Hi, we want a toy robot for the gift season: a small humanoid that a six-year-old can drive around a hard floor and then pose on the shelf. It should stride with its arms swinging, and also glide, reverse and turn, at 0.15 m/s or better. Head and arms get posed by hand and must stay put. It needs a glowing face with expressions that a child can read from 45° above, and it talks and sings. It obeys our existing 38 kHz infrared handset and a hand waved in front of its chest. A chest button must stop it. We plan on 100,000 a year.

Keep it under 310 mm tall with the arms down, and under 450 g. It should stand on a 5° slope whatever the arms are doing. One charge should give an hour of play at an average of 2 W, and it charges from any USB-C phone charger. Children will be rough: assume a 0.45 N·m twist on the head or on an arm joint, and 20 N on a foot in any direction. Nothing should break.

You know our shop: we mould toys. The toolroom builds plain two-plate moulds and wants a side slide only where there's no way round it. Assembly is people at benches with screwdrivers, laying in one piece at a time, so nobody should need three hands or have to thread a wire through a closed part.

# The design

**What has to move by itself**

The robot must stride, glide and turn, but nothing says that a foot must leave the floor. That settles most of the layout. Servos at hips and knees would have to balance it: lifting one foot puts 4 N × 32 mm = 0.13 N·m sideways on the other leg, which calls for sideways joints and sensing too. One motor in the trunk that shuffles both legs is simple, but can't steer. I put one motor in each foot, driving a wheel, and leave the legs as free linkages. Run faster in turn, the motors make it stride; together, glide; against each other, turn. The motors' weight also ends up low.

**Legs that keep body and soles level**

A leg with only a hip pivot would tip the sole as far as the leg swings. So each thigh is one side of a four-bar. A link inside it, behind the hip and knee pivots, runs from a rod in the pelvis to the back of the shin, and a second link runs from thigh to foot. With the hip at 12° either way, the shin turns about 3° and the sole stays within 0.2°. The ankle rises 1.3 mm at both ends, so both feet stay down. They separate by up to 27 mm. A rocker in the pelvis sends one leg back as the other goes forward.

The foot moves 65 mm per radian of hip, so 20 N fore and aft is 1.3 N·m at the hip. On the hip crank's 10 mm arm that is 130 N at its peg, so the crank is glass-filled nylon. I estimate 140 N in the thigh link. In acetal, 56 mm long with a rib on each face, it buckles at π² × 2800 × 21.5 / 56² = 190 N. The 4 mm link rod carries that load about 9 mm outside the pelvis wall, for 200 MPa. Sideways, 20 N at axle height × 134 mm = 2.7 N·m, or 220 MPa in the 5 mm hip shaft. Both are steel dowels; ISO 2338 allows 125 HV, about 400 MPa in tension, so the supplier has to confirm their yield point.

The crank is keyed in the thigh by a hub and a dog. The dog runs in a slot in the pelvis and stops hip, knee and ankle together.

**The drive inside a foot**

A 130-size motor turns about 9,000 rpm under load at 3.7 V. Four spur stages of module 0.5 (9:27, 10:26, 10:26, 10:25) give 50.7:1, so a 20 mm wheel runs at 178 rpm and 0.19 m/s. The first three stages alone would give 20:1 and 0.46 m/s, and, with the other foot at rest, run the 55 mm from one end of a stride to the other in 0.12 s, against 0.29.

At 0.25 A the motor gives 0.48 mN·m; × 50.7 × 0.7 = 17 mN·m at the wheel. The tyres slip at about 8, since each wheel carries roughly 1 N. The driver limits each motor to 0.51 A, which puts 43 mN·m / 6.25 mm = 7 N on the last mesh. Acetal gears 2 mm wide carry that: with a form factor of 0.2 it is 7 / (2 × 0.5 × 0.2) = 35 MPa at the tooth's root, against about 65 at yield.

Each foot has one twin wheel with soft tyres in front and two hard idlers behind, 54.5 mm apart. The same gearbox and sole fit both feet, so only the foot shells are handed.

**Arms that swing and can still be posed**

A motor per shoulder would add mass, wires and two more motor bridges. Instead, the hip crank moves a push rod by ±2.1 mm, and a 9 mm shoulder crank turns that into ±13°, against the leg on that side. A child will also turn the arm by force, so there is a clutch between arm and crank. The spring gives 7.1 N/mm × 3.2 mm = 23 N. With friction of 0.25 at radii of about 6.1 and 4.2 mm it slips at 60 mN·m. An arm of about 33 g, with its centre of mass some 45 mm out, asks for 15. The rod then sees only about 60 / 9 = 6.7 N.

Arm spread, elbow, wrist and neck hold by rubber rings squeezed by a fifth to a quarter. All but the wrist, which turns all the way round, end on solid stops: 0.45 N·m is 44 N on the neck's lug and about 38 N at the spread stop.

**Face, voice and supply**

Twenty-six blue LEDs shine through short cells in a black mask onto opal film, behind a smoked polycarbonate visor. Bare LEDs at the bottom of tubes would vanish from above; a lit dot on film doesn't. The top row sits about 14 mm below the window's edge and 7 mm behind it, so it shows from about 60° up.

Two infrared emitters and a 38 kHz receiver in the chest serve both handset and hand. The chest button cuts both motor bridges through a diode, whatever the controller does. A 28 mm speaker sits behind a grille in the back.

One 600 mAh lithium cell holds 2.2 Wh and charges at 0.25 A through USB-C.

**Halves, pulls and screws**

At this volume every shell is moulded in ABS. I split limbs, head, neck and trunk along a seam, so that each half pulls straight and cross holes become two half-round notches. Only the hip block's two cross holes need a slide. The screws that close the shells go in from behind or from the inner side of a limb. There are 61 screws in all, in two lengths. Moving links are acetal, and leg pivots are steel pins. Those at knee, ankle and link ends are tight in one part and have 0.1 mm play in the other.

Two pins and three screw bosses would fight over the position of a shin or foot half. There the main pivot pin locates the inner half, the link pin's seat is a slot 0.5 mm longer than wide that points at that pivot, and the bosses get 0.3 mm of play.

**Putting it together**

Each leg is stacked on its outer halves: gearbox and sole, then shin, thigh, the motor's lead and the links, and the inner halves close it. Leads lie in clips and in notches open to the seams, with their plugs already on. The neck's two halves close round the face lead, and its friction ring is slit to go on from the side; the model draws the ring whole, as the cut has no width. A neck in one piece would save a part, but the lead's plug would have to be threaded through its bore, and the bore would need a slide. Sensors and cell go in the front shell first, then the arms. The legs slide onto shaft and rod in the hip block, which follows as a unit, and the push rods' forks drop over the shoulder pegs. Then comes the head. The main board stands on the cell tray, so everything is plugged in with the back off, the cell last. Ribs in the back then keep the forks in place. For service, four screws open the trunk.

**Check against the brief**

- Speed: met by calculation at 3.7 V when gliding, forward or in reverse, with 0.19 m/s. Striding makes 0.165, too close to call met: it sinks to 0.15 at 3.7 × 0.15 / 0.165 = 3.4 V, and the controller must quicken the slower foot before then. With one foot at rest, the body would make only about 0.09 m/s. So the controller keeps the other foot rolling too, at 0.14 m/s: (0.19 + 0.14) / 2 = 0.165 m/s, and a stride's 55 mm takes 55 / (190 - 140) = 1.1 s. The model's show, which is slower, still rests one foot at a time. Turning is to be tested, and so is this stride on a low cell, as nothing measures the wheels' speed.
- Height: met, 275 mm. Mass: about 400 g by estimate, to be weighed.
- 5° slope: to be tested. The slope moves the centre of mass about 10 mm, and both arms held forward another 7, against 27 mm to the wheels. Only gear drag stops it rolling.
- One hour: met at 2 W with a new cell, 1.1 h by calculation; once the cell has lost more than a tenth of its capacity, it falls short. That stays open: a lasting hour needs a larger cell and tray, and the buyer has yet to be asked. With both motors running without a pause, in a stride as in a glide, it draws 0.7 A and lasts 51 minutes.
- Face from 45°: the line of sight is met, about 60°; brightness through the smoked visor is to be tested.
- Stop button: its circuit cuts the motors while it is pressed; that the controller then sleeps and keeps them off is to be tested. USB-C charging, voice, handset and hand range: to be tested.
- Poses: the shoulder holds with a factor of four by calculation; the rubber rings are to be tested.
- 0.45 N·m on head and arms: to be tested on first mouldings, above all on the split neck, whose rear half alone carries the lug.
- 20 N on a foot: to be tested, and the tightest item. The legs have no clutch. The link has a third in hand, and the dog puts 1.3 N·m / 7.3 mm = 178 N on the pelvis wall. Spread over the dog's full 4.4 mm, that is 178 / (4.4 × 1.6) = 25 MPa on the wall's 1.6 mm edge; a round dog bears on less, so the edge may dent and need thickening.
- Tooling: met with one slide, the hip block's. Assembly: met by the order above, one piece at a time, with no lead threaded through a closed part.

Two more weak spots aren't settled. Pivot play lets the body pitch about 1.5° each way, with only its weight to steady it, which adds 3 mm on the slope; if it rocks, the pivots need a closer fit. And without a brake, only gear drag holds a foot whose motor is off: 5° asks 4 N × sin 5° × 10 mm / 2 = 1.7 mN·m of each wheel. If the drag is less, the axle needs a friction washer.

design.py (build123d, millimetres) builds the pieces and their assembly, and ends with product, the parts list, where each made piece names the folder of its shop programs. Its other words: bodies: what moves as one, the first standing still; joins: how the copies of a body hold; joints: a tree, each at 0 in the pose drawn; stops: copies that meet at the end of a range; loops: pins that close a linkage; couples: gears, screws, belts and cables; rolls: how it runs on the floor; springs: their two ends; cables: drawn only; order: each copy with the way it comes from, and how far; show: about six seconds of the product at work; along: threaded on before the wire is fixed; yearly: how many are made in a year; spec: the ratings, loads, sizes and flows of such a product; drives: what moves each axis; tools: tool points with their payload. Part 1 of 4:

FILE: design.py
"""2.0, a walking and gliding toy robot: a motor in each foot, legs that are free linkages, arms that the legs swing."""
import cmath
import math
from functools import cache

from build123d import *


# Every moulding is drawn with Z along its pull and its outside up. In limbs X runs to the back and Y up; in the trunk X runs sideways and Y up.
WALL = 1.6
DRAFT = 1.0  # degrees, ribs and pockets
FINE_DRAFT = 0.6  # bosses and bores
SHUT_DRAFT = 3.5  # edges of windows, where the mould's halves shut on each other
CORNER = 0.6  # radius of the inside corners between walls
OUTER, INNER = 1, -1  # the halves of a limb; screws go in from the inner one
FRONT, REAR = 1, -1  # the halves of head, torso and shoulder cap; screws go in from the rear
LEFT, RIGHT = 1, -1

# Bosses for 2 mm tapping screws
PILOT_D, CLEAR_D, BOSS_D, WELL_D, TUBE_D = 1.6, 2.3, 4.2, 4.2, 6.6
SPIGOT, SEAT = 1.2, 2.6  # a boss enters its tube by SPIGOT; the head bears SEAT behind the tube's mouth
SPIGOT_PLAY, FREE_PLAY = 0.1, 0.3  # in its tube: where the boss sets two halves to each other, and where pins or other bosses do
PEG_D, LAND = 3, 3
RING_CORD, RING_GAP, RING_SEAT, WRIST_CORD, WRIST_GAP = 1.5, 1.15, 7.6, 1, 0.75  # friction rings, squeezed by a quarter

STRIDE, HEAD_TURN = 11, 33
SHOULDER = {LEFT: 27, RIGHT: -34}
ELBOW = {LEFT: 82, RIGHT: 84}
WRIST = {LEFT: 35, RIGHT: 40}
SPREAD = {LEFT: 12, RIGHT: 0}

TWIST = 0.45  # N m, a child's twist on an arm or the head, for which their stops are sized
LEG_TWIST = 1.3  # N m at the hip, from a child's 20 N on a foot: 140 N in the thigh link, 130 N on the crank's peg; sideways it is 2.7 N m on the hip shaft

# Ranges, degrees; shoulders and wrists turn all round
HIP_RANGE, NECK_RANGE, SPREAD_RANGE, ELBOW_RANGE = 12, 45, 46, 90

# Leg pivots (back, up), legs side by side
HIP, KNEE, ANKLE = (0, 144), (-4, 91), (12, 39)
LINK_TOP, LINK_FOOT = (11, 133.5), (10.5, 77.5)  # thigh link: pelvis to shin
STAY_TOP, STAY_FOOT = (0.5, 82.5), (-5, 28.5)  # shin link: thigh to foot
LEG_X, FOOT_X, SPLAY = 28.5, 32, 0.065  # the seam of thigh and shin leans out by SPLAY toward the floor
LINK_Z, STAY_Z, LINK_T, LINK_GAP = -2, 1, 2.4, 1.4  # the planes of thigh link and shin link; the posts of their pins end LINK_GAP from them
# Every leg pivot is a steel pin, tight in one link and with PLAY in the other; together they let the body pitch by 1.5 degrees each way, and its weight holds it forward
PIN_D, PLAY, PIN_GRIP, POST_D = 3, 0.1, 0.04, 5.8
PIN_ROOM, PIN_SLOT = 0.02, 0.5  # of a pin's seat in an inner half; a second pin's seat is so much longer than wide
KNEE_PIN, ANKLE_PIN, LINK_PIN, HIP_D, HIP_L, BAR_D, BAR_L = 30, 45, 12, 5, 60, 4, 55  # lengths of the pins; hip shaft; link rod
GUIDE_D, GUIDE_X = 6.2, 18.6  # the thigh link's collar, which looks out of the thigh's slot
REST_HALF, REST_SHIFT = 8, 1.5  # the rib in the thigh that the link rod ends on; it is shifted to reach the back wall
KNEE_R, TONGUE_HALF, KNEE_HALF, LOBE_R = 8.3, 10, 18.5, 4.8
ANKLE_R, ANKLE_IN, ANKLE_HALF = 11.5, 20.6, 24.8
ANKLE_HUB = 18.4  # the ears' hubs reach so far into the shin, and give the ankle pin its seats
PELVIS_HALF, THIGH_IN = 17.6, 18.3
HUB_D, DOG, DOG_D, DOG_IN, CRANK_R = 7.6, (0, 136.7), 4.4, 2, 10  # hip crank; its dog enters the thigh by DOG_IN
CRANK_X, CRANK_T, CRANK_PEG, ROD_X, ROD_T, FORK_X = 12.7, 2.6, 4.6, 11.3, 2.4, 7.4
BLOCK_Z, BLOCK_T, BLOCK_HALF, CHEEK_T, BLOCK_SCREW = 5.3, 2, 9.6, 3, (0, 153.4)  # hip block
HIP_WIRE, THIGH_CLIP, SHIN_CLIP = (0, 150.2), (4, 113, 6.4), (6, 57, 9)  # the motor's lead

# Limb rows: height, front, back, half width outside and inside, front bevel, back bevel, rake, fall toward the side
THIGH = [(90.3, -21.5, 16.2, 15.2, 15.2, 4, 3, 0, 0.03), (94, -24, 17, 15.9, 15.9, 5, 3.5, 0, 0), (104, -23.8, 17.5, 15.7, 15.8, 5, 4, 0, 0),
         (114, -22.8, 17.9, 14.8, 15, 5, 4, 0, 0), (124.5, -21, 18.3, 13.9, 13.2, 5, 4, 0, 0), (131, -19.5, 18.4, 13.3, 7.6, 4.5, 3.5, 0, 0),
         (141, -16.6, 17.4, 12.4, 6.95, 4, 3.5, 0, 0), (148, -13.3, 14.3, 11.8, 6.5, 3.5, 3.5, 0, -0.03), (151.3, -9.3, 9.8, 10.6, 6.2, 3, 3, 0, -0.08),
         (152.8, -4.2, 4.6, 8, 5.2, 2, 2, 0, -0.09)]
THIGH_CREASES = {OUTER: (1, 2, 7), INNER: (1, 4, 5, 7)}
THIGH_SCREWS = [(7.5, 145.5), (-12, 118), (2, 105)]
PANEL = [(-7, 149), (-11.5, 144), (-16, 113), (-13, 104.5), (-2, 102), (7, 106), (10.5, 116), (10, 144), (6, 149)]
PANEL_T, PANEL_PEG, PANEL_LEAN = 3.4, (-3, 122), 0.155
PANEL_BASE = 15.7 + (KNEE[1] - 104) * SPLAY  # the thigh's flank at height 104
SHIN = [(32.9, -10, 23.5, 18.6, 18.6, 8, 6, -0.11, 0.03), (40, -12.8, 25.5, 20, 20, 8.5, 6.5, 0, 0), (54, -18.3, 26, 20.2, 20.4, 8, 7, 0, 0),
        (68, -23.7, 23, 17.4, 18, 6.5, 6, 0, 0), (81, -27, 19.3, 16.3, 16.6, 5.5, 4.5, 0, 0), (86.5, -22.5, 17.8, 15.2, 15.2, 4.5, 3.5, 0, -0.02)]
SHIN_SCREWS = [(-10.3, 47), (17, 56), (5, 68)]
# Foot rows: height, rake, fall, half plan from toe to heel
FOOT = [(1.5, 0, 0.018, [(-45.5, 0), (-44.8, 8.5), (-41, 16.5), (-32, 21.8), (0, 23), (25, 22.5), (32.5, 15), (33, 0)]),
        (6.4, -0.055, 0, [(-51.5, 0), (-50.6, 10), (-45.5, 19.5), (-35, 24), (0, 24.6), (26, 24.2), (33.9, 16), (34.5, 0)]),
        (21, -0.02, 0, [(-48, 0), (-47, 9), (-41.5, 18), (-30, 23.2), (0, 24.4), (25.5, 24), (32.5, 15.5), (33, 0)]),
        (28.5, -0.04, -0.06, [(-38, 0), (-37, 8), (-32, 15.5), (-20, 21), (0, 23.8), (25, 23.4), (31.7, 15), (32.2, 0)]),
        (34, -0.1, -0.03, [(-22, 0), (-21.3, 7.5), (-18, 13.5), (-10, 19), (0, 22.8), (24, 22.6), (30.3, 14), (30.8, 0)])]
INSTEP = [(29, -27, -12.6, 10, 10, 2, 0.5, 0, 0.03), (43.5, -21, -15.4, 8.3, 8.3, 1.5, 0.5, 0, -0.04)]
FOOT_SCREWS = [(-42, 9.5), (25.5, 23.5), (3.5, 27.6)]
WELT = [(-10, 5.6), (24, 3.8), (24, 6.2), (-8, 8)]
SOLE = [(-39, 0), (-38.6, 13), (-34, 18.6), (24, 18.6), (28.2, 13.5), (28.6, 0)]
SOLE_Z, SOLE_T, RAIL = 1.5, 1.3, (-11, 16)
SOLE_LIP, SOLE_TOP, SOLE_STOP = 3.6, 4.8, RAIL[1] + 0.15  # underside and top of the sole's tongues; the stop behind the side ones
TOE_REACH, TOE_HALF, TOE_RAIL = 3.2, 12, (-41.2, -40.2, 5.2, 9)  # the sole's toe tongue, and the rib under the toe's screw boss that holds it down

# Foot drive
MODULE, SHIFT, FACE, GEAR_STEP = 0.5, 0.3, 2, 2.2
STAGES = [(9, 27), (10, 26), (10, 26), (10, 25)]
MOTOR_AT, AXLE, IDLER = (6, 14), (-27, 10), (27.5, 4)
MOTOR_FACE, GEAR_Z, LID_Z, CASE_T = 5.8, 8, 17.1, 1.3
CASE_PEGS, CASE_SCREWS, CASE_HALF = [(-36, 19.5), (21, 15)], [(-29, 20.7), (12.5, 14)], 15
WHEEL_D, RIM_D, WHEEL_W, WHEEL_Z, TYRE_W = 20, 16, 9.2, -4.4, 3.6
IDLER_D, IDLER_W, IDLER_Z = 8, 3.5, 4
MOTOR_D, MOTOR_FLATS, MOTOR_L, MOTOR_NOSE, MOTOR_TAIL, MOTOR_EDGE = 20.1, 15.1, 25, 6.15, 2.3, 0.8  # the FA-130 can, drawn with a round edge
NOSE_L, MOTOR_SHAFT, MOTOR_OUT = 1.7, 38, 9.4  # its shaft stands 1.3 out of the tail
AXLE_D, AXLE_L, AXLE_Z, IDLER_L, JOURNAL_D, GRIP = 2, 20, -2.6, 26, 3.6, 0.08
GEAR_PIN_D, GEAR_PIN_L, GEAR_PIN_Z, LID_PILOT = 1.5, 12, MOTOR_FACE + 0.8, 4

# Arm: Y runs up the arm from the shoulder's centre, Z out along the shoulder's axis
ARM_AT, ARM_TILT = (44, 211), 18
ELBOW_Y, WRIST_Y, ELBOW_R, ELBOW_HALF = -35.5, -72, 7.6, 5.5
FLANK_Z, CAP_Z, PAD_Z = -12, -11.7, -15.4  # the torso's flank, the cap's inner wall, the back of the bearing
SLEEVE_D, SHAFT_D, SHAFT_FLATS, SQUARE = 10.4, 6.4, 5, 7
SWING_R, EYE_Z, DISC_R, DISC_T, SPRING_L, SPRING_FREE = 9, -21.6, 6.8, 1.4, 5.2, 8.4  # 23 N: the clutch slips at 60 mN m, four times what the arm asks
SHOULDER_CRANK_Z, SPRING_D, SPRING_WIRE = PAD_Z - 2.2, 8.6, 0.9
WAY_HALF, WAY_L = 2.4, 5.5  # the way of a push rod's fork in the back: half its width, and the length of each cheek
CAP = [(CAP_Z, -16.3, 15.6, 13.4), (-4, -16.3, 16, 14.2), (4, -14, 14.8, 13.6), (10, -10.5, 12.2, 11.4), (14.2, -6, 7.6, 7.4), (16, -2.4, 3.2, 3)]  # out, low, high, half depth
CAP_MOUTH = [(20, -1.6), (11, -4.9), (5.5, -6.6), (0.6, -8.9), (-4.5, -12.4), (-9.4, -17.5), (-9.4, -25), (20, -25)]
BARREL_HALF, BARREL_NECK, ARM_SQUARE = 7.2, 13.6, 8
UPPER_ARM = [(-27.6, -7.6, 10.6, 10.8, 10.8, 2, 2, 0, 0.02), (-24, -11, 11.3, 11.5, 11.5, 2.5, 2.5, 0, 0), (-19.6, -11, 11.3, 11.3, 11.3, 2.5, 2.5, 0, 0),
             (-16, -8, 8.4, 8.6, 7.5, 2, 2, 0, -0.02)]
UPPER_ARM_SCREW = (1, -23.6)
FOREARM = [(WRIST_Y, -8, 8, 7.9, 7.9, 3, 3, 0, 0.015), (-69, -9.6, 9, 9, 9, 3, 3.5, 0, 0), (-61, -11.2, 10.6, 11.3, 10.4, 3.5, 4, 0, 0),
           (-52, -12.4, 12.6, 13.3, 13.2, 4.5, 4.5, 0.1, 0), (-41.5, -12, 13, 12.8, 12.8, 4, 4, 0.5, 0), (-36.9, -8.9, 11.8, 11.4, 11.4, 2.5, 3, 0.76, -0.02)]
FOREARM_SCREW = (0, -58)
WRIST_D, WRIST_FLANGE_D = 7, 9.6
FIST = {OUTER: [(-105.5, 0), (-103, 6.5), (-95, 11.4), (-85, 12.3), (-75, 8.2), (-72.2, 6), (-72.05, 0)],
        INNER: [(-105.5, 0), (-104.8, 8), (-97.5, 13), (-88, 11), (-77, 9), (-72.2, 6), (-72.05, 0)]}  # up the arm, out from the seam
KNUCKLES = [(-105.5, 0), (-104.6, 4.6), (-103.4, 7.6), (-101.2, 8), (-100, 9.9), (-96.4, 12), (-94.6, 11.4)]  # of the back, before its plate
FINGER, FINGER_GROOVE, GRIP_Y, HAND_SCREW = 5.8, 0.8, -88, (0, -78)

# Trunk rows: height, fall toward the front, half section as (sideways, depth, rise)
BELT = [(26.5, 0, 0), (26.2, 11, 0), (22, 17, 0), (12, 19.9, 0), (0, 20.3, 0)]
LOINS = [(PELVIS_HALF, 0, 0), (17.25, 15.2, 0), (15.5, 17.8, 0), (9, 18.9, 0), (0, 19.2, 0)]
TORSO = {FRONT: [(128, 0.02, [(11.8, 0, 0), (11.6, 4.5, 0), (9.5, 6.5, 0), (5, 7.6, 0), (0, 7.8, 0)]),
                 (134, 0, [(PELVIS_HALF, 0, 0), (17.35, 11, 0), (15, 13.8, 0), (8, 15.4, 0), (0, 15.8, 0)]), (142, 0, LOINS), (154.1, 0.02, LOINS), (154.6, 0.02, BELT),
                 (164, 0, [(26.3, 0, 0), (26, 11, 0), (22.3, 17, 0), (13, 20.5, 0), (0, 20.9, 0)]),
                 (175.4, 0.01, [(32.5, 0, 0), (32.1, 12.6, 0), (27.6, 18.7, -0.5), (14, 23.3, -6), (0, 23.9, -6)]),
                 (175.8, 0.01, [(32.1, 0, 0), (31.7, 12.3, 0), (27.2, 18.2, -0.5), (13.9, 22.7, -6), (0, 23.3, -6)]),
                 (185, 0, [(35.8, 0, 0), (35.3, 13.5, 0), (28.7, 22, 4), (13, 26.9, -3.5), (0, 27.5, -3.5)]),
                 (194.5, 0, [(36.75, 0, 0), (36.3, 13.5, 0), (29, 22.3, 0), (12, 27.5, 0), (0, 28.2, 0)]),
                 (206, 0, [(33, 0, 0), (32.6, 13, 0), (27, 21.5, 0), (11, 26.2, 0), (0, 26.8, 0)]),
                 (216, 0, [(29.75, 0, 0), (29.4, 11.5, 0), (24, 18.5, 0), (10, 22, 0), (0, 22.6, 0)]),
                 (223, -0.02, [(27.5, 0, 0), (27.2, 8.5, 0), (23, 12.5, 0), (10, 14.5, 0), (0, 15, 0)])],
         REAR: [(128, 0.015, [(11.8, 0, 0), (11.5, 10, 0), (10, 13, 0), (5, 13.8, 0), (0, 14, 0)]),
                (134, 0, [(PELVIS_HALF, 0, 0), (17.25, 14, 0), (15, 16.5, 0), (8, 17.4, 0), (0, 17.6, 0)]), (142, 0, LOINS), (154.1, 0.02, LOINS), (154.6, 0.02, BELT),
                (164, 0, [(26.3, 0, 0), (26, 12, 0), (22.3, 17.5, 0), (13, 20.2, 0), (0, 20.5, 0)]),
                (175.4, 0.01, [(32.5, 0, 0), (32.1, 13, 0), (26.5, 19.5, 0), (14, 22.2, 0), (0, 22.6, 0)]),
                (175.8, 0.01, [(32.1, 0, 0), (31.7, 12.7, 0), (26.2, 19.1, 0), (13.9, 21.8, 0), (0, 22.2, 0)]),
                (185, 0, [(35.8, 0, 0), (35.3, 13.5, 0), (28, 20.5, 0), (14, 22.7, 0), (0, 23, 0)]),
                (194.5, 0, [(36.75, 0, 0), (36.3, 14.5, 0), (29, 21, 0), (14, 23, 0), (0, 23.3, 0)]),
                (206, 0, [(33, 0, 0), (32.6, 15, 0), (27, 20.5, 0), (13, 22.4, 0), (0, 22.7, 0)]),
                (216, 0, [(29.75, 0, 0), (29.4, 12.5, 0), (24, 18, 0), (11, 20, 0), (0, 20.3, 0)]),
                (223, -0.02, [(27.5, 0, 0), (27.2, 8.5, 0), (23, 12.5, 0), (10, 14.5, 0), (0, 15, 0)])]}
TORSO_CREASES, POD_ROW = (1, 3, 4, 5, 6, 7, 8, 9), 6
WAIST = [(24.3, 0, 0), (24, 10, 0), (20.8, 15, 0), (12, 17.7, 0), (0, 18, 0)]
TRIM = {FRONT: [(3.4, 156.6), (4.8, 164.3), (11, 164.3), (14.4, 159), (40, 159), (40, 163.4), (16.6, 163.4), (14.6, 165.2), (15.4, 169.6), (9, 179.2)],
        REAR: [(40, 159), (40, 163.4)]}
TRIM_T, SHIELD_Z, GEM_Y, GEM_R = 1.2, 24, 172, 4.7
COLLAR_Y, NECK_D, NECK_BORE, NECK_SQUARE = 219.6, 12, 8.3, 11.6  # the neck closes round the face lead, whose five cores are 4.4 wide
PORT_Y, PORT_Z, PORT_PITCH, PORT_D, BUTTON_Y = 192, 24, 11, (7.2, 8.4, 7.2), 203.2
BUTTON = [(3.4, -3.4), (4.2, 3.4)]
BREASTBONE = [(4.4, 182.2), (4.4, 185.6), (6.3, 188.4), (6.3, 195.2), (4.8, 197.6), (5.7, 200), (7.8, 215.5)]
RIB_PAD, KEEL = [(15.8, 165.6), (17.2, 164.5), (22.2, 164.5), (26.8, 173.4), (17.2, 169.4)], [(2.8, 129.4), (3.8, 137.5)]
RECEIVER, RECEIVER_Z, LENS_Y, LEADS_Y, LEAD_PITCH = (5, 6.95, 2.8), 23.6, 4, 5.6, 2.54  # Vishay Minicast: its lens is LENS_Y above its foot
BUTTON_TRAVEL, SWITCH_H, STEM_D, BUTTON_Z = 0.25, 6, 3.5, 22.6
TORSO_SCREWS = [(-15, 213.2), (15, 213.2), (-7.5, 154.2), (7.5, 154.2)]
BOARD_T = 1.2
SENSOR_Z, SENSOR_AT, SENSOR_SIZE, SENSOR_SCREWS = 18.5, (0, 196), (31, 24), [(-11.5, 203.5), (11.5, 203.5)]
TRAY_Z, TRAY_SCREWS, CELL_Y, PAD, FOAM_T = 11.8, [(-19.4, 184), (19.4, 184)], 188.5, (24, 18), 2
CELL = (30, 43, 6)  # a 603040 pouch with its protection board folded on the end
MAIN_Z, MAIN_AT, MAIN_SIZE, MAIN_SCREWS = 10.8, (0, 178.5), (41, 36), [(-17.8, 193.6), (17.8, 193.6), (0, 163.4)]
SPEAKER_Y, SPEAKER_Z, SPEAKER_D, SPEAKER_H, CLAMP_SCREWS = 199.5, 18.2, 28, 4.4, [(-18.3, 201), (18.3, 201)]
CLAMP_BOW, CLAMP_PAD = 0.3, 4  # height and diameter of the pad that the speaker's clamp presses with
USB_Y, USB_H = 179, 10.5
SLIDE_Y, SLIDE_BODY, SLIDE_KNOB, SLIDE_TRAVEL = 170, (8.7, 4.4, 4.7), (2, 8), 2  # the SS-12D07 power switch in the back
ROCKER_T, PIVOT_D, PRONG_R, WASHER_T, WASHER_D, KEEPER_D = 4, 6, 1.5, 0.5, 9, 14
# Sockets by kind: wide, thick, long. No two kinds take each other's plugs
SOCKETS = {"Power": (7.9, 5.5, 7.6), "Motor": (4.25, 3.4, 4.2), "Speaker": (4, 2.9, 4.25), "Face": (7, 2.9, 4.25), "Signal": (8, 2.9, 4.25)}
EDGE_SOCKETS = {"cell": ("Power", -0.5, 1), "face": ("Face", -9.8, 1), "sensors": ("Signal", 9.4, 1),  # kind, place along the main board's edge, upper or lower edge
                "left motor": ("Motor", -13.5, -1), "right motor": ("Motor", 13.5, -1)}
SPEAKER_SOCKET, SENSOR_SOCKET, FACE_SOCKET, MOUTH_EDGE = (16.6, 1.6), (-3.5, 9.6), (0, -9.5), 17.2  # the middles of upright sockets, the mouths of lying ones

# Head rows: depth, half width, chin, crown
HEAD = {FRONT: [(-1, 29.42, 220.95, 274.03), (9, 29, 221.2, 273.1), (19, 27.6, 221.8, 270), (31, 23, 223.2, 263)],
        REAR: [(-1, 29.42, 220.93, 274.03), (9, 28.7, 221.8, 273.1), (19, 25, 225.6, 269.2), (28, 16, 234, 261)]}
SKULL = [(0.12, 0), (0.4, 0.008), (0.735, 0.072), (0.93, 0.215), (1, 0.4), (1, 0.52), (1, 0.66), (0.9, 0.81), (0.72, 0.94), (0.4, 0.995), (0.12, 1)]  # shares of half width and height
CREST = [(8.5, 272.6), (15.6, 271.2), (14, 275), (10, 275)]
CHEEK, CROWN = (23.3, 231.6), (5.5, 271.2)
FACE_Z, FACE_R, FACE_Y = {FRONT: 29.5, REAR: 26}, {FRONT: 43, REAR: 40}, {FRONT: 244, REAR: 247.5}
VISOR = [(6, 224.1), (15.5, 225), (21.1, 227.9), (22.9, 235), (23.9, 246), (23, 255.5), (20.6, 262), (14, 263.2), (5, 263.8)]
FLOOR_Z, VISOR_FOOT, FACE_BOARD_Z, FACE_AT, FACE_SIZE = 16.6, 15.7, 14.4, (0, 241.8), (37, 28)
MASK_T, FILM_T, CELL_D = 1, 0.2, (1.7, 2.1)  # a dot's cell at its LED and at the film
FACE_SCREWS, HEAD_SCREWS = [(-15.3, 238.5), (15.3, 238.5)], [(-22, 238), (22, 238), (0, 262)]
EYE_Y, EYE_PLACE, DOT, MOUTH_Y, MOUTH_DOT = 247.5, 8.2, (4.2, 2.7), 234.6, (2.2, 2.4)
DOTS = [(s * EYE_PLACE + i * DOT[0], EYE_Y + j * DOT[1]) for s in (-1, 1) for i in (-1, 0, 1) for j in (-1, 0, 1)] + [
    (i * MOUTH_DOT[0], MOUTH_Y - row * MOUTH_DOT[1]) for row in range(3) for i in range(-2 + row % 2, 3, 2)]
EAR_Y, EAR_X, EAR_R, EAR_SQUARE, EAR_STEM = 248.5, 29.42, 10, 7, -2.3
# Room for the gate marks of visor and mask, ear centre and hexagon: pockets in their seats, cored from behind and hidden by a lip
VISOR_GATE, EAR_GATE, GEM_GATE = (22.4, 24.4, 243, 249), (-1.2, 1.2, -6.7, -5.4), (-1.2, 1.2, 167.3, 168.6)
NECK_TOP, NECK_FLANGE, NECK_LUG_R, NECK_LUG = 225.2, 2.2, 10.3, 15


def slope(degrees):
    return math.tan(math.radians(degrees))


def polar(r, degrees, about=(0, 0)):
    return about[0] + r * math.cos(math.radians(degrees)), about[1] + r * math.sin(math.radians(degrees))


def both_sides(half):
    """A symmetric outline from its right half, listed upward."""
    return half + [(-x, y) for x, y in half[::-1] if x]


def oblong(x0, x1, y0, y1):
    return [(x0, y0), (x1, y0), (x1, y1), (x0, y1)]


def grown(points, by):
    """A polygon with every side moved outward."""
    p = [complex(*q) for q in points]
    turn = math.copysign(1, sum((a.conjugate() * b).imag for a, b in zip(p, p[1:] + p[:1])))
    out = [-1j * turn * (b - a) / abs(b - a) for a, b in zip(p, p[1:] + p[:1])]
    moved = [q + by * (m + n) / (1 + (m.conjugate() * n).real) for q, m, n in zip(p, out[-1:] + out, out)]
    return [(q.real, q.imag) for q in moved]


def stack(*levels):
    """A faceted solid through (polygon, height) levels."""
    return Solid.make_loft([Wire.make_polygon([(x, y, z) for x, y in points]) for points, z in levels], ruled=True)


def prism(points, z0, z1, draft=DRAFT):
    """A polygon, true at z0, that narrows toward z1; a negative draft widens it."""
    return stack((points, z0), (grown(points, -abs(z1 - z0) * slope(draft)), z1))


def block(x0, x1, y0, y1, z0, z1):
    return Solid.make_box(x1 - x0, y1 - y0, z1 - z0, Plane((x0, y0, z0)))


def post(at, d, z0, z1, draft=FINE_DRAFT):
    """A round post or hole, of diameter d at z0, that narrows toward z1."""
    base, high = Plane((*at, z0), x_dir=(1, 0, 0), z_dir=(0, 0, z1 - z0)), abs(z1 - z0)
    return Solid.make_cone(d / 2, d / 2 - high * slope(draft), high, base) if draft else Solid.make_cylinder(d / 2, high, base)


def turned(at, profile):
    """A solid of revolution about Z through (diameter, height) steps."""
    points = [(0, 0, profile[0][1]), *((d / 2, 0, z) for d, z in profile if d), (0, 0, profile[-1][1])]
    return Pos(*at) * Solid.revolve(Face(Wire.make_polygon(points)), 360, Axis.Z)


def lying(d, start, way, length):
    """A cylinder that lies across the pull, its seam on the hidden side."""
    return Solid.make_cylinder(d / 2, length, Plane(start, x_dir=(0, 0, -1), z_dir=way))


def drum(d, y0, y1):
    """A round collar along Y that lies in the parting, its two faces drafted."""
    return (lying(d, (0, y0 - 1, 0), (0, 1, 0), y1 - y0 + 2) & prism(oblong(-d, d, y0, y1), -1, d, FINE_DRAFT)).solid()


def lozenge(circles, z0, z1, draft=DRAFT):
    """The outline round circles (x, y, r), listed anticlockwise; true at z0, it narrows toward z1."""
    def ring(less, z):
        c = [(complex(x, y), r - less) for x, y, r in circles]
        out = [(b - a) / abs(b - a) * cmath.rect(1, -math.acos((r - s) / abs(b - a))) for (a, r), (b, s) in zip(c, c[1:] + c[:1])]
        at, edges = lambda q: (q.real, q.imag, z), []
        for (a, r), (b, s), m, n in zip(c, c[1:] + c[:1], out[-1:] + out, out):
            middle = m * cmath.rect(1, cmath.phase(n / m) % math.tau / 2)
            edges += [Edge.make_three_point_arc(at(a + r * m), at(a + r * middle), at(a + r * n)), Edge.make_line(at(a + r * n), at(b + s * n))]
        return Wire(edges)
    if not draft:
        return Solid.extrude(Face(ring(0, z0)), (0, 0, z1 - z0))
    return Solid.make_loft([ring(0, z0), ring(abs(z1 - z0) * slope(draft), z1)], ruled=True)


def rounded(pocket, z, r=CORNER):
    """A pocket whose floor, at z, is rounded into its walls."""
    return pocket.fillet(r, pocket.edges().filter_by_position(Axis.Z, z - 0.01, z + 0.01))


def eased(points, soft):
    """A curve along a run of facets, each corner eased over about twice soft."""
    poles = [points[0]]
    for a, b, c in zip(points, points[1:], points[2:]):
        poles += [b + (a - b) * min(soft / (a - b).length, 1 / 3), b, b + (c - b) * min(soft / (c - b).length, 1 / 3)]
    poles.append(points[-1])
    return Edge.make_bspline(poles, [0] * 3 + list(range(len(poles) - 2)) + [len(poles) - 3] * 3, 3)


def hull(rows, creases=None, inset=0.0, soft=1.5, lean=0.0):
    """A half body through rows of points, each from seam to seam, smooth between its creases. It reaches a little past the seam, which
    rises by lean toward the floor. With inset: the body that lies so far inside."""
    net = [[Vector(p) for p in row] for row in rows]
    last, wide = len(net) - 1, len(net[0]) - 1
    ends = {i: Plane(net[i][0], z_dir=(net[i][wide] - net[i][0]).cross(net[i][wide // 2] - net[i][0])) for i in (0, last)}
    outward = {i: p.z_dir * math.copysign(1, p.z_dir.dot(net[i][0] - net[last - i][0])) for i, p in ends.items()}
    facets = {(i, j): (net[i + 1][j + 1] - net[i][j]).cross(net[i][j + 1] - net[i + 1][j]).normalized() for i in range(last) for j in range(wide)}
    up = math.copysign(1, sum(n.Z for n in facets.values()))

    def moved(i, j):
        normals = [facets[k] * up for k in ((i - 1, j - 1), (i - 1, j), (i, j - 1), (i, j)) if k in facets]
        normals, shift = [tuple(n) for n in normals + ([outward[i]] * 2 if i in ends else [])], (0, 0, 0)
        for _ in range(8 * bool(inset)):
            short = [-inset - sum(a * b for a, b in zip(n, shift)) for n in normals]
            shift = [v + sum(s * n[k] for s, n in zip(short, normals)) / len(normals) for k, v in enumerate(shift)]
        p = net[i][j] + Vector(shift)
        return p - outward[i] * (outward[i].dot(p - ends[i].origin) + inset) if i in ends else p

    net, below = [[moved(i, j) for j in range(wide + 1)] for i in range(last + 1)], -0.6 - 0.2 * abs(inset)
    for row in net:
        for j, k in ((0, 1), (wide, wide - 1)):
            row[j] += (row[k] - row[j]) * ((below - row[j].Z) / (row[k].Z - row[j].Z))
    curves = [eased([p + Vector(0, 0, lean * (KNEE[1] - p.Y)) for p in row], soft) for row in net]
    stops = [0, *(range(1, last) if creases is None else creases), last]
    skin = [f for a, b in zip(stops, stops[1:]) for f in Shell.make_loft([Wire([c]) for c in curves[a:b + 1]], ruled=b - a == 1).faces()]
    shut = [Edge.make_line(c @ 0, c @ 1) for c in (curves[0], curves[-1])]
    rim = [e for f in skin for e in f.edges() if abs((e @ 0.5).Z - lean * (KNEE[1] - (e @ 0.5).Y) - below) < 0.01]
    return Solid(Shell([*skin, Face(Wire([curves[0], shut[0]])), Face(Wire([curves[-1], shut[1]])), Face(Wire.combine(rim + shut, 1e-3)[0])]))


def end_rim(body, way):
    """The edges between a half body's skin and its upper (way 1) or lower (-1) end."""
    return body.faces().filter_by(GeomType.PLANE).sort_by(Axis.Y, reverse=way > 0)[0].edges().sort_by(Axis.Z)[1:]


def limb(rows, side):
    """The points of a limb's half: front, bevel, flank, bevel, back."""
    net = []
    for y, front, back, outer, inner, fore, aft, rake, fall in rows:
        h = outer if side == OUTER else inner
        a, b = min(fore, h / 2), min(aft, h / 2)
        points = [(front, 0), (front + 0.06 * (h - a), h - a), (front + 0.06 * (h - a) + fore, h), (back - 0.05 * (h - b) - aft, h), (back - 0.05 * (h - b), h - b), (back, 0)]
        net.append([(x, y + rake * x + fall * z, z) for x, z in points])
    return net


def trunk(rows):
    return [[(s * x, y + rise + fall * z, z) for s, run in ((1, half), (-1, half[-2::-1])) for x, z, rise in run] for y, fall, half in rows]


def ring(poles, z):
    """A closed curve inside the polygon of its poles."""
    return Wire([Edge.make_bspline([(x, y, z) for x, y in poles], list(range(len(poles) + 1)), 3, periodic=True)])


def seam(y, side):
    """The height of a leg's seam in the half on that side."""
    return side * SPLAY * (KNEE[1] - y)


def seam_plane(side):
    return Plane((0, KNEE[1], 0), x_dir=(1, 0, 0), z_dir=(0, side * SPLAY, 1))


def bosses(spots, side, top=40, tube=TUBE_D):
    """What stands in a half shell at each screw (x, y, joint): a boss in the plain half, a tube in the one that the screw enters."""
    return [post((x, y), BOSS_D, z - SPIGOT, top, -FINE_DRAFT) if side > 0 else post((x, y), tube, -z, top, -FINE_DRAFT) for x, y, z in spots]


def spigots(spots, side, up_to=lambda y: 0):
    """The ends of those that reach across the seam."""
    ends = [(x, y, z) for x, y, z in spots if (z - SPIGOT if side > 0 else -z) < up_to(y) - 0.3]
    return [bosses([spot], side, up_to(spot[1]) + 1)[0] for spot in ends]


def bores(spots, side, deep=9, play=SPIGOT_PLAY):
    """Pilot holes with a lead-in, or socket, clearance hole and well for the head."""
    if side > 0:
        return [pilot((x, y), z - SPIGOT, deep) for x, y, z in spots]
    return [turned((x, y), [(BOSS_D + play + 0.4, -z - 0.1), (BOSS_D + play + 0.05, 0.3 - z), (BOSS_D + play, SPIGOT - z), (CLEAR_D, SPIGOT - z), (CLEAR_D - 0.05, SEAT - z),
                            (WELL_D, SEAT - z), (WELL_D + 80 * slope(FINE_DRAFT), SEAT - z + 40)]) for x, y, z in spots]


def pilot(at, z, deep):
    """A pilot hole from the face at z; deep is negative if it runs down."""
    way = math.copysign(1, deep)
    return turned(at, [(PILOT_D + 0.7, z - 0.1 * way), (PILOT_D + 0.06, z + 0.3 * way), (PILOT_D + 0.06 - 2 * abs(deep) * slope(FINE_DRAFT), z + deep)])


def socket(at, d, z, deep, draft=FINE_DRAFT):
    """A seat for a pin, with its lead-in; it is true at its bottom, and one that grips has no draft."""
    way = math.copysign(1, deep)
    return turned(at, [(d + 0.8, z - 0.1 * way), (d + 2 * (abs(deep) - 0.3) * slope(draft), z + 0.3 * way), (d, z + deep)])


def tight_seat(at, d, z, deep):
    """A blind seat that grips: parallel over the LAND at its bottom, drafted from there to its lead-in."""
    way = math.copysign(1, deep)
    return turned(at, [(d + 0.8, z - 0.1 * way), (d + 2 * (abs(deep) - LAND - 0.3) * slope(FINE_DRAFT), z + 0.3 * way), (d, z + deep - LAND * way), (d, z + deep)])


def peg(at, d, z0, z1):
    """A peg with a lead-in at z1."""
    way = math.copysign(0.4, z1 - z0)
    return turned(at, [(d, z0), (d - 2 * abs(z1 - z0) * slope(FINE_DRAFT), z1 - way), (d - 0.9, z1)])


def other_hand(part):
    with BuildPart() as piece:
        add(part)
        mirror(about=Plane.XY, mode=Mode.REPLACE)
    return piece.part


def meet(a, ra, b, rb, near):
    """Where two circles cross, on the side of near; points are complex numbers."""
    d = abs(b - a)
    x = (ra * ra - rb * rb + d * d) / (2 * d)
    return min((a + (b - a) / d * complex(x, s * math.sqrt(ra * ra - x * x)) for s in (1, -1)), key=lambda p: abs(p - near))


# ---- Legs

THIGH_SPOTS = [(x, y, seam(y, OUTER)) for x, y in THIGH_SCREWS]
SHIN_SPOTS = [(x, y, seam(y, OUTER)) for x, y in SHIN_SCREWS]
FOOT_SPOTS = [(x, y, 0) for x, y in FOOT_SCREWS]
HIP_PAD = THIGH_IN + DOG_IN + WALL  # the face in the thigh that the crank's screw bears on
FLANK = Plane((0, 104, PANEL_BASE), x_dir=(1, 0, 0), z_dir=(0, PANEL_LEAN, 1))
PANEL_SEAT = PANEL_BASE - (HIP[1] - 104) * PANEL_LEAN + 1.5


def fins(at, z, x=3.4, y=0.5):
    """A rib across a boss or a wall, which keeps its neighbour in its plane."""
    return prism(oblong(at[0] - x, at[0] + x, at[1] - y, at[1] + y), z, 30, -FINE_DRAFT)


def pin_seat(at, z, end, side):
    """From the face at z to a pin's end: the pin is pressed to the bottom of the outer half's seat, and centres the inner half."""
    if side == INNER:
        return socket(at, PIN_D + PIN_ROOM, z, end + 0.2 - z)
    return tight_seat(at, PIN_D - PIN_GRIP, z, end - z) if at == KNEE else socket(at, PIN_D - PIN_GRIP, z, end - z, 0)


def link_post(at, link, top=30):
    """What carries one end of the pin of a link, whose plane is at link."""
    return post(at, POST_D, link + LINK_GAP, top, -FINE_DRAFT)


def link_seat(at, link, side, cored, pivot):
    """In the inner half it is a slot that points at the pivot's pin: it clocks the half, and takes up the scatter of their distance."""
    z, end, line = link + LINK_GAP, link + LINK_PIN / 2, math.degrees(math.atan2(pivot[1] - at[1], pivot[0] - at[0]))
    slot = lambda d: [(*polar(s * PIN_SLOT / 2, line, at), d / 2) for s in (-1, 1)]
    seat = [pin_seat(at, z, end, side)] if side == OUTER else [lozenge(slot(PIN_D + PIN_ROOM), end + 0.2, z - 0.1, -FINE_DRAFT), lozenge(slot(PIN_D + 0.8), z - 0.1, z + 0.4, 45)]
    return seat + [post(at, 2.2, z + 1, cored)]


def clip(x, y, z):
    """A slotted rib that holds the motor's two wires away from links and seam."""
    slot = [(-1, z - 0.1), (-0.5, z + 0.6), (-0.45, z + 3), (0.45, z + 3), (0.5, z + 0.6), (1, z - 0.1)]
    return fins((x, y), z, 2.2, 0.6) - Solid.extrude(Face(Wire.make_polygon([(x + u, y - 2, v) for u, v in slot])), (0, 4, 0))


def rod_rest():
    """A rib along the arc that the link rod's end runs through in the thigh: it keeps the rod and the link's upper eye in over the whole stride."""
    along_arc = math.degrees(math.atan2(LINK_TOP[1] - HIP[1], LINK_TOP[0] - HIP[0])) + 90
    return Pos(*LINK_TOP) * Rot(0, 0, along_arc) * fins((REST_SHIFT, 0), LINK_Z + LINK_GAP, REST_HALF)


@cache
def thigh(side):
    rows, creases, lean = limb(THIGH, side), THIGH_CREASES[side], side * SPLAY
    tongue, stay = [(*KNEE, KNEE_R), (*STAY_TOP, LOBE_R)], side * STAY_Z
    with BuildPart() as room:
        add(hull(rows[:-2] + rows[-1:], creases[:-1] + (7,), WALL, lean=lean))
        fillet(end_rim(room.part, -1), CORNER)
        add(post(KNEE, 2 * (KNEE_R + 0.4 + WALL), TONGUE_HALF - WALL, 25, -DRAFT), mode=Mode.SUBTRACT)
        fillet(room.edges().filter_by_position(Axis.Y, KNEE[1] + KNEE_R, KNEE[1] + 12).sort_by(Axis.Z)[-1], CORNER)
        add(rounded(lozenge([(x, y, r - WALL) for x, y, r in tongue], -3, TONGUE_HALF - WALL), TONGUE_HALF - WALL))
        inside = bosses(THIGH_SPOTS, side) + [post(KNEE, 5.6, 3, 20, -DRAFT), post(STAY_TOP, 2 * (LOBE_R - WALL) + 0.4, stay + LINK_GAP, 20, -DRAFT)]
        if side == OUTER:  # the hip shaft's seat, the link rod's rest, and the lead's clip
            inside += [post(HIP, HIP_D + 3, -2.5, 20, -FINE_DRAFT), rod_rest(), clip(*THIGH_CLIP)]
        else:
            inside += [lozenge([(*HIP, HUB_D / 2 + 1.1), (*DOG, DOG_D / 2 + 1.3)], LEG_X - HIP_PAD, 20, -DRAFT)]
        add(inside, mode=Mode.SUBTRACT)
    with BuildPart() as half:
        add(hull(rows, creases, lean=lean))
        add(rounded(post(KNEE, 2 * (KNEE_R + 0.4), TONGUE_HALF, 25, -DRAFT), TONGUE_HALF), mode=Mode.SUBTRACT)  # room for the shin's ear
        add(lozenge(tongue, -3, TONGUE_HALF))
        add(room.part, mode=Mode.SUBTRACT)
        split(bisect_by=seam_plane(side))
        add([prism(oblong(5.7, 14.8, 86, 94), 6, -3, -SHUT_DRAFT), prism([(-7.5, 74), (7.5, 74), (7.5, 80.5), (3.6, 80.5), (-2.6, 81.5), (-4.5, 86), (-7.5, 84.5)], -3, stay + LINK_GAP)], mode=Mode.SUBTRACT)  # ways of links and wires
        holes = bores(THIGH_SPOTS, side, play=FREE_PLAY) + [socket(KNEE, PIN_D + PLAY, 3, TONGUE_HALF - 2.9), pin_seat(STAY_TOP, stay + LINK_GAP, stay + LINK_PIN / 2, side)]
        if side == OUTER:
            add(spigots(THIGH_SPOTS, side, lambda y: seam(y, side)))
            holes += [socket(HIP, HIP_D + PLAY, -2.5, HIP_L / 2 + 0.2 - LEG_X + 2.5), pilot(HIP, 12, -9.3), post(PANEL_PEG, PEG_D + 0.1, 5, 20, 0)]
        else:  # hub and dog key the crank; the slot guides the link's collar; the lead's notch is open to the seam
            slot = [polar(math.dist(HIP, LINK_TOP), math.degrees(math.atan2(LINK_TOP[1] - HIP[1], LINK_TOP[0])) + s * HIP_RANGE, HIP) for s in (-1, 1)]
            flank = LEG_X - THIGH_IN
            holes += [socket(HIP, HUB_D + 0.05, flank, -4), socket(DOG, DOG_D + 0.05, flank, -DOG_IN), post(DOG, CLEAR_D, 4, flank, 0),
                      lozenge([(*p, GUIDE_D / 2 + 0.3) for p in slot], 3, 20, -DRAFT), prism(oblong(HIP_WIRE[0] - 1.1, HIP_WIRE[0] + 1.1, HIP_WIRE[1] - 0.9, 156), 2, 20, -FINE_DRAFT)]
        add(holes, mode=Mode.SUBTRACT)
    return half.part


@cache
def thigh_panel():
    outline = [(x, (y - 104) * math.hypot(1, PANEL_LEAN)) for x, y in PANEL]
    field = [(-5.5, 36), (-8.3, 22), (-6.5, 20), (-10.5, 9), (-9.5, 3.6), (-2, 1.8), (4.6, 5), (7, 12), (6.6, 36)]
    with BuildPart() as hollow:
        add(FLANK * stack((grown(outline, -1.3), -0.5), (grown(outline, -2.7), PANEL_T - 1.5)))
        add(post(HIP, TUBE_D, 0, 20, -DRAFT), mode=Mode.SUBTRACT)
    with BuildPart() as panel:
        add(FLANK * stack((outline, 0), (grown(outline, -0.6), PANEL_T - 1), (grown(outline, -1.6), PANEL_T)))
        add(FLANK * prism(field, PANEL_T - 0.2, PANEL_T + 0.6, 30))
        add([FLANK * prism([(-6 + k, 7 + 4.5 * k), (3.5 + k / 2, 4.5 + 5.5 * k), (3.8 + k / 2, 6.5 + 5.5 * k), (-5.7 + k, 9 + 4.5 * k)], PANEL_T + 0.7, PANEL_T - 0.2, 25) for k in (0.2, 1.2, 2.2)], mode=Mode.SUBTRACT)  # louvres
        add(FLANK * prism([(-12, 19), (-10.4, 19), (-7.9, 35), (-9.5, 35)], PANEL_T + 0.3, PANEL_T - 0.5, 20), mode=Mode.SUBTRACT)  # a flute along the front edge
        add(hollow.part, mode=Mode.SUBTRACT)
        base = PANEL_BASE - (PANEL_PEG[1] - 104) * PANEL_LEAN
        add(peg(PANEL_PEG, PEG_D, base + PANEL_T - 0.9, base - 2.4))
        add(turned(HIP, [(CLEAR_D, 0), (CLEAR_D, PANEL_SEAT), (WELL_D, PANEL_SEAT), (WELL_D + 0.3, PANEL_SEAT + 6)]), mode=Mode.SUBTRACT)
    return panel.part

@cache
def shin(side):
    rows, lean, link, ear = limb(SHIN, side), side * SPLAY, side * LINK_Z, TONGUE_HALF + 0.3
    middle = side * (FOOT_X - LEG_X)
    flat, recess = middle + ANKLE_IN - 0.3, middle + ANKLE_HUB - 0.3  # behind the foot's inner ear, and behind each ear's hub
    with BuildPart() as room:
        add(hull(rows, (4,), WALL, 2, lean))
        fillet(end_rim(room.part, 1) + end_rim(room.part, -1), CORNER)
        inside = bosses(SHIN_SPOTS, side) + [post(ANKLE, 5.6, middle + 11, 30, -DRAFT), post(ANKLE, 9, recess - WALL, 30, -DRAFT), post(KNEE, 2 * KNEE_R + 0.3, ear, 25, -DRAFT)]
        inside += [link_post(LINK_FOOT, link), fins(LINK_FOOT, link + LINK_PIN / 2, 0.55, 5.5)]
        add(inside + [clip(*SHIN_CLIP) if side == OUTER else post(ANKLE, 2 * (ANKLE_R + WALL), flat - WALL, 30, -DRAFT)], mode=Mode.SUBTRACT)
    with BuildPart() as pocket:
        add(post(KNEE, 2 * (KNEE_R - WALL), ear - 1, KNEE_HALF - 1.9, DRAFT))
        add(post(KNEE, 5.6, ear, 25, -DRAFT), mode=Mode.SUBTRACT)
        fillet(pocket.faces().sort_by(Axis.Z)[-1].edges(), CORNER)
    with BuildPart() as half:
        add(hull(rows, (4,), 0, 2, lean))
        if side == OUTER:
            gills = [prism([(y, z), (y + 1.8, z), (y - 0.7, z + 9), (y - 2.5, z + 9)], 12, 30, -3) for y, z in ((-3, 63), (2.5, 58.5), (8, 54))]
            add(Compound(gills) - hull(rows, (4,), 0.5, 2, lean), mode=Mode.SUBTRACT)
        else:
            add(post(ANKLE, 2 * ANKLE_R + 0.7, flat, 30, -DRAFT), mode=Mode.SUBTRACT)
        add(room.part, mode=Mode.SUBTRACT)
        split(bisect_by=seam_plane(side))
        add([prism(oblong(KNEE[0] - KNEE_R, 14.4, 84, 95), ear, -3, -SHUT_DRAFT - 2), prism(oblong(-7.6, 8.7, 28, 36.1), middle + 7, middle - 3, -SHUT_DRAFT)], mode=Mode.SUBTRACT)
        add(turned(KNEE, [(2 * KNEE_R, ear), (2 * KNEE_R - 0.3, KNEE_HALF - 1), (2 * KNEE_R - 2.2, KNEE_HALF), (10, KNEE_HALF), (8.6, KNEE_HALF - 0.8), (5.4, KNEE_HALF - 0.8), (4.6, KNEE_HALF - 0.3)]))
        if side == OUTER:
            add(spigots(SHIN_SPOTS, side, lambda y: seam(y, side)) + [link_post(LINK_FOOT, link, 2)])
        add(pocket.part, mode=Mode.SUBTRACT)
        pivots = [pin_seat(KNEE, ear, KNEE_PIN / 2, side), socket(ANKLE, PIN_D + PLAY, middle + 11, ANKLE_HUB - 11), post(ANKLE, 6.2, recess, 30, -DRAFT), *link_seat(LINK_FOOT, link, side, 14 + side, KNEE)]
        add(bores(SHIN_SPOTS, side, 12, FREE_PLAY) + pivots, mode=Mode.SUBTRACT)
    return half.part


def upright(plan, y0, y1):
    """A way through a floor or a roof, from a half plan (back, out)."""
    points = [(plan[0][0] - 0.1, -2), *plan[1:-1], (plan[-1][0] + 0.1, -2)]
    return Solid.extrude(Face(Wire.make_polygon([(x, y0, z) for x, z in points])), (0, y1 - y0, 0))


@cache
def foot(side):
    rows = [[(x, y + rake * x + fall * z, z) for x, z in plan] for y, rake, fall, plan in FOOT]
    link, idler, tail = side * (STAY_Z + LEG_X - FOOT_X), IDLER_Z + IDLER_W + 0.3, MOTOR_SHAFT - MOTOR_OUT - MOTOR_FACE
    rail = [(RAIL[0], 5), (SOLE_STOP, 5), (SOLE_STOP, SOLE_Z), (SOLE_STOP + 1.2, SOLE_Z), (SOLE_STOP + 1.2, 6.2), (RAIL[0], 6.2)]  # its closed end keeps the sole off the idlers
    with BuildPart() as room:
        add(hull(rows, (1, 2), WALL, 8))
        add([prism([(-24.4, 27), (-15.4, 27), (-16.7, 41.8), (-19.9, 41.8)], -1, 6.4, 2), upright(SOLE, 0, 5.5), post(IDLER, IDLER_D + 0.5, idler + 0.1, -1, -SHUT_DRAFT)])
        add(upright([(-12.6, 0), (-12, 11.5), (-2.8, ANKLE_IN), (21.4, ANKLE_IN), (26.2, 13.5), (27, 0)], 27.5, 46))
        inside = bosses(FOOT_SPOTS, side) + [post(at, 5.6, CASE_HALF - 3, 30, -DRAFT) for at in CASE_PEGS] + [post(IDLER, 4.6, idler, 30, -DRAFT)]
        inside += [prism(rail, 20.2, 30, -DRAFT), prism(oblong(*TOE_RAIL), -2, 30, -FINE_DRAFT), post(ANKLE, 2 * ANKLE_R + 0.3, ANKLE_IN, 30, -DRAFT)]
        inside += [fins(MOTOR_AT, MOTOR_L + MOTOR_TAIL - MOTOR_FACE + 0.2, 5)]  # bears on the rim of the motor's tail, and keeps it in its cradle
        add(inside + [link_post(STAY_FOOT, link)], mode=Mode.SUBTRACT)
    with BuildPart() as pocket:
        add(post(ANKLE, 2 * (ANKLE_R - WALL), ANKLE_IN - 1, ANKLE_HALF - 2.2, DRAFT))
        add(post(ANKLE, 5.6, ANKLE_HUB, 30, -DRAFT), mode=Mode.SUBTRACT)
    with BuildPart() as half:
        add([hull(rows, (1, 2), 0, 8), hull(limb(INSTEP, side), soft=0.8), hull(rows[:3], None, -0.6, 8) & prism(WELT, 21, 27, 2)])
        add(room.part, mode=Mode.SUBTRACT)
        split(bisect_by=Plane.XY)
        add([turned(ANKLE, [(2 * ANKLE_R, ANKLE_IN), (2 * ANKLE_R - 0.3, ANKLE_HALF - 1.4), (2 * ANKLE_R - 3, ANKLE_HALF + 0.2), (14, ANKLE_HALF + 0.2), (12, ANKLE_HALF - 0.8)]), *spigots(FOOT_SPOTS, side)])
        if side == OUTER:
            add(link_post(STAY_FOOT, link, 2))
        add(post(ANKLE, 5.6, ANKLE_HUB, ANKLE_IN + 0.5, -DRAFT))
        add(pocket.part, mode=Mode.SUBTRACT)
        holes = [socket(at, PEG_D + 0.1, CASE_HALF - 3, 3.1) for at in CASE_PEGS] + [socket(IDLER, AXLE_D + 0.05, idler, IDLER_L / 2 + 0.2 - idler)]
        holes += [pin_seat(ANKLE, ANKLE_HUB, ANKLE_PIN / 2, side), *link_seat(STAY_FOOT, link, side, 19, ANKLE), post(MOTOR_AT, 4.4, 20, tail + 0.6)]  # the last clears the motor's shaft
        holes += [post(at, 2.6, CASE_HALF - 1, end) for at, end in zip(CASE_PEGS, (17.4, 22))]
        add(bores(FOOT_SPOTS, side, 12, FREE_PLAY) + holes, mode=Mode.SUBTRACT)
    return half.part


def link(a, b, eye, wide, rib):
    """A bar along X from an eye for a pin of that diameter to one for a link pin, with a rib on each face against buckling."""
    length = math.dist(a, b)
    with BuildPart() as bar:
        with BuildSketch():
            SlotCenterPoint((length / 2, 0), (0, 0), wide)
            for x, pin in ((0, eye), (length, PIN_D)):
                with Locations((x, 0)):
                    Circle(pin / 2 + 1.35)
        extrude(amount=LINK_T / 2, both=True)
        add([lozenge([(x, 0, 1) for x in (7, length - 7)], 0, s * (LINK_T / 2 + rib), 0) for s in (-1, 1)])
        add(socket((length, 0), PIN_D + PLAY, -LINK_T / 2, 3, 0), mode=Mode.SUBTRACT)
    return bar.part


def make_thigh_link():
    """It buckles at 190 N. Its collar runs in the thigh's slot and shows its funnel there, so the link rod finds the eye in plain view."""
    mouth = LEG_X + LINK_Z - GUIDE_X
    with BuildPart() as bar:
        add(link(LINK_TOP, LINK_FOOT, BAR_D, 4.6, 1.5))
        add(peg((0, 0), GUIDE_D + 0.1, LINK_T / 2, mouth))
        add(turned((0, 0), [(BAR_D + PLAY, -2), (BAR_D + PLAY, LINK_T / 2), (BAR_D + PLAY + 0.15, mouth - 0.8), (BAR_D + 0.9, mouth + 0.05)]), mode=Mode.SUBTRACT)
    return bar.part


def make_shin_link():
    with BuildPart() as bar:
        add(link(STAY_TOP, STAY_FOOT, PIN_D, 3.6, 0.8))
        add(socket((0, 0), PIN_D + PLAY, -LINK_T / 2, 3, 0), mode=Mode.SUBTRACT)
    return bar.part


@cache
def hip_crank():
    """Hub and dog key it in the thigh, and a screw keeps it there. The hub runs on the hip shaft, the dog is the stop, the peg works rocker and push rod."""
    tip = (HIP[0] - CRANK_R, HIP[1])
    with BuildPart() as crank:
        add(lozenge([(*HIP, 4.7), (*tip, 3.6), (*DOG, DOG_D / 2 + 0.3)], CRANK_X, CRANK_X + CRANK_T))
        add([peg(HIP, HUB_D + 0.1, CRANK_X + 1, HIP_PAD), peg(DOG, DOG_D + 0.1, CRANK_X + 1, THIGH_IN + DOG_IN), peg(tip, CRANK_PEG + 0.05, CRANK_X + 1, FORK_X - 2)])
        add(post(HIP, 9, CRANK_X + 1, PELVIS_HALF - WALL - 0.25))  # thrust collar
        add([socket(HIP, HIP_D + PLAY, CRANK_X, HIP_PAD + 0.1 - CRANK_X), pilot(DOG, THIGH_IN + DOG_IN, -8), post(tip, 1.8, CRANK_X + CRANK_T + 0.1, FORK_X)], mode=Mode.SUBTRACT)
    return crank.part


def make_rocker():
    """A fork at each end takes a crank's peg; the round prongs lead it in."""
    gap = (CRANK_PEG / 2 + PRONG_R) / math.cos(math.asin(CRANK_R * math.sin(math.radians(HIP_RANGE)) / FORK_X)) + 0.02
    with BuildPart() as rocker:
        with BuildSketch():
            prong = [(4.8, 2.9), (FORK_X, gap - 1.2), (FORK_X, gap + 1.3), (4.4, 6.4), (2, 6)]
            Polygon(*both_sides([(x, -y) for x, y in prong[::-1]] + prong), align=None)
            with GridLocations(2 * FORK_X, 2 * gap, 2, 2):
                Circle(PRONG_R)
        extrude(amount=ROCKER_T / 2, both=True)
        add(socket((0, 0), PIVOT_D + 0.15, -ROCKER_T / 2, ROCKER_T + 0.1), mode=Mode.SUBTRACT)
    return rocker.part


def block_bores():
    """The hip block's two cross holes, which one slide forms; X runs along them."""
    return [Plane((0, 0, 0), x_dir=(0, 0, -1), z_dir=(1, 0, 0)) * turned(at, [(d + 0.03, -BLOCK_HALF - 1), (d + 0.03, BLOCK_HALF - 0.6), (d + 0.9, BLOCK_HALF), (d + 0.9, BLOCK_HALF + 3)])
            for at, d in ((HIP, HIP_D), (LINK_TOP, BAR_D))]


def make_hip_block(bored=True):
    """The frame in the pelvis: its cheeks hold hip shaft and link rod, its post the rocker. The legs slide onto it, and it goes into the torso with them as one."""
    face, low, high, (bar_z, bar_y) = BLOCK_Z + BLOCK_T, 133, HIP[1] + 4.4, (-LINK_TOP[0], LINK_TOP[1])
    cheek = [(face, low), (face, high), (-2, high - 0.2), (-4.2, HIP[1] + 1.6), (bar_z - 2.4, bar_y + 2.6), (bar_z - 3.3, bar_y + 1), (bar_z - 3.3, bar_y - 1), (bar_z - 1.4, bar_y - 3.2), (bar_z + 1.4, bar_y - 3.3)]
    with BuildPart() as cheeks:
        add([prism(oblong(*sorted((h * (BLOCK_HALF - CHEEK_T), h * BLOCK_HALF)), 125, 155), face, -16, FINE_DRAFT) for h in (LEFT, RIGHT)])
        add(Solid.extrude(Face(Wire.make_polygon([(-12, y, z) for z, y in cheek])), (24, 0, 0)), mode=Mode.INTERSECT)
    with BuildPart() as frame:
        add(prism(both_sides([(BLOCK_HALF, low), (BLOCK_HALF, high), (4.6, high), (3.4, BLOCK_SCREW[1] + 1.4), (1.8, BLOCK_SCREW[1] + 3.4)]), face, BLOCK_Z, FINE_DRAFT))
        add([cheeks.part, post((0, HIP[1]), 8.4, face - 1, CRANK_R - ROCKER_T / 2 - 0.1), peg((0, HIP[1]), PIVOT_D + 0.05, face, ROCKER_Z)])
        add([pilot((0, HIP[1]), ROCKER_Z, -7.5), socket(BLOCK_SCREW, BOSS_D + 0.1, face, -0.7), post(BLOCK_SCREW, CLEAR_D, 0, face, 0)], mode=Mode.SUBTRACT)
        if bored:
            add(block_bores(), mode=Mode.SUBTRACT)
    return frame.part


def make_sole():
    """X runs to the back and Z up; the tongues at its sides and toe lie on the floor of the foot's halves, under their rails."""
    plan = grown(SOLE[1:-1] + [(x, -z) for x, z in SOLE[-2:0:-1]], -0.15)
    with BuildPart() as sole:
        with BuildSketch(Plane.XY.offset(SOLE_Z)):
            Polygon(*plan, align=None)
            Polygon(*oblong(AXLE[0] - 9, AXLE[0] + 9, -MOTOR_FACE, -WHEEL_Z + 0.8), align=None, mode=Mode.SUBTRACT)
            Polygon(*oblong(AXLE[0] - 7.5, AXLE[0] + 15, -20, -MOTOR_FACE + 0.5), align=None, mode=Mode.SUBTRACT)
            Polygon(*oblong(IDLER[0] - IDLER_D / 2 - 0.4, 30, -20, 20), align=None, mode=Mode.SUBTRACT)  # room for the idlers and their bearings
        extrude(amount=SOLE_T)
        for s, start in ((1, RAIL[0]), (-1, 2.5)):  # the gear lid stands beside the short tongue
            with BuildPart():
                with BuildSketch(Plane.YZ.offset(start)):
                    Polygon(*[(s * y, z) for y, z in ((16.9, SOLE_Z), (plan[1][1], SOLE_Z), (plan[1][1], SOLE_LIP), (21, SOLE_LIP), (20.9, SOLE_TOP), (17.1, SOLE_TOP))][::s], align=None)
                extrude(amount=RAIL[1] - start, dir=(1, 0, 0))
                add(prism(oblong(start, RAIL[1], -30, 30), SOLE_Z, 5, SHUT_DRAFT), mode=Mode.INTERSECT)
        with BuildPart():  # the toe tongue carries the narrow bar ahead of the wheel
            with BuildSketch(Plane.XZ):
                Polygon(*[(plan[0][0] + x, z) for x, z in ((0, SOLE_Z), (1.4, SOLE_Z), (1.2, SOLE_TOP), (0.1 - TOE_REACH, SOLE_TOP), (-TOE_REACH, SOLE_LIP), (0, SOLE_LIP))], align=None)
            extrude(amount=20, both=True)
            add(prism(oblong(-50, 0, -TOE_HALF, TOE_HALF), SOLE_Z, 5, SHUT_DRAFT), mode=Mode.INTERSECT)
    return sole.part


# ---- Foot drive

def centres(stage):
    return MODULE * sum(STAGES[stage]) / 2


GEAR_1 = polar(centres(0), 188, MOTOR_AT)
GEAR_2 = polar(centres(1), 157, GEAR_1)
GEAR_3 = meet(complex(*GEAR_2), centres(2), complex(*AXLE), centres(3), 100j)
SHAFTS = [MOTOR_AT, GEAR_1, GEAR_2, (GEAR_3.real, GEAR_3.imag), AXLE]


def teeth(count, shift):
    """An involute wheel of 20 degrees with a tooth on +X and 0.1 of backlash in the pair."""
    pitch, angle = MODULE * count / 2, math.radians(20)
    base, root, tip = pitch * math.cos(angle), pitch + MODULE * (shift - 1.2), pitch + MODULE * (shift + (0.85 if shift > 0 else 1))
    involute = lambda a: math.tan(a) - a
    half = lambda r: (math.pi / 2 + 2 * shift * math.tan(angle) - 0.05 / MODULE) / count + involute(angle) - involute(math.acos(min(base / r, 1)))
    start = max(base, root + 0.05)
    radii, edges = (root, start, 0.55 * start + 0.45 * tip, tip), []
    for k in range(count):
        up, down, on = ([polar(r, math.degrees(math.tau * n / count + s * half(r))) for r in radii] for n, s in ((k, -1), (k, 1), (k + 1, -1)))
        edges += [Edge.make_line(*up[:2]), Edge.make_three_point_arc(*up[1:]), Edge.make_line(up[3], down[3]), Edge.make_three_point_arc(*down[:0:-1]), Edge.make_line(down[1], down[0]), Edge.make_line(down[0], on[0])]
    return Face(Wire(edges))


def compound_gear(stage):
    with BuildPart() as gear:
        extrude(teeth(STAGES[stage][1], -SHIFT), FACE)
        extrude(teeth(STAGES[stage + 1][0], SHIFT).moved(Pos(0, 0, FACE)), GEAR_STEP)
        Cylinder(GEAR_PIN_D / 2 + 0.05, 20, mode=Mode.SUBTRACT)
    return gear.part


def make_first_gear():
    return compound_gear(0)


def make_middle_gear():
    return compound_gear(1)


def make_pinion():
    """Pressed on until the motor's shaft meets the bottom of its bore."""
    deep = MOTOR_FACE + MOTOR_OUT - GEAR_Z
    with BuildPart() as gear:
        extrude(teeth(STAGES[0][0], SHIFT), 4.6)
        add(post((0, 0), JOURNAL_D - 0.05, 4, deep + 1, 0))
        add(socket((0, 0), AXLE_D - GRIP, 0, deep, 0), mode=Mode.SUBTRACT)
    return gear.part
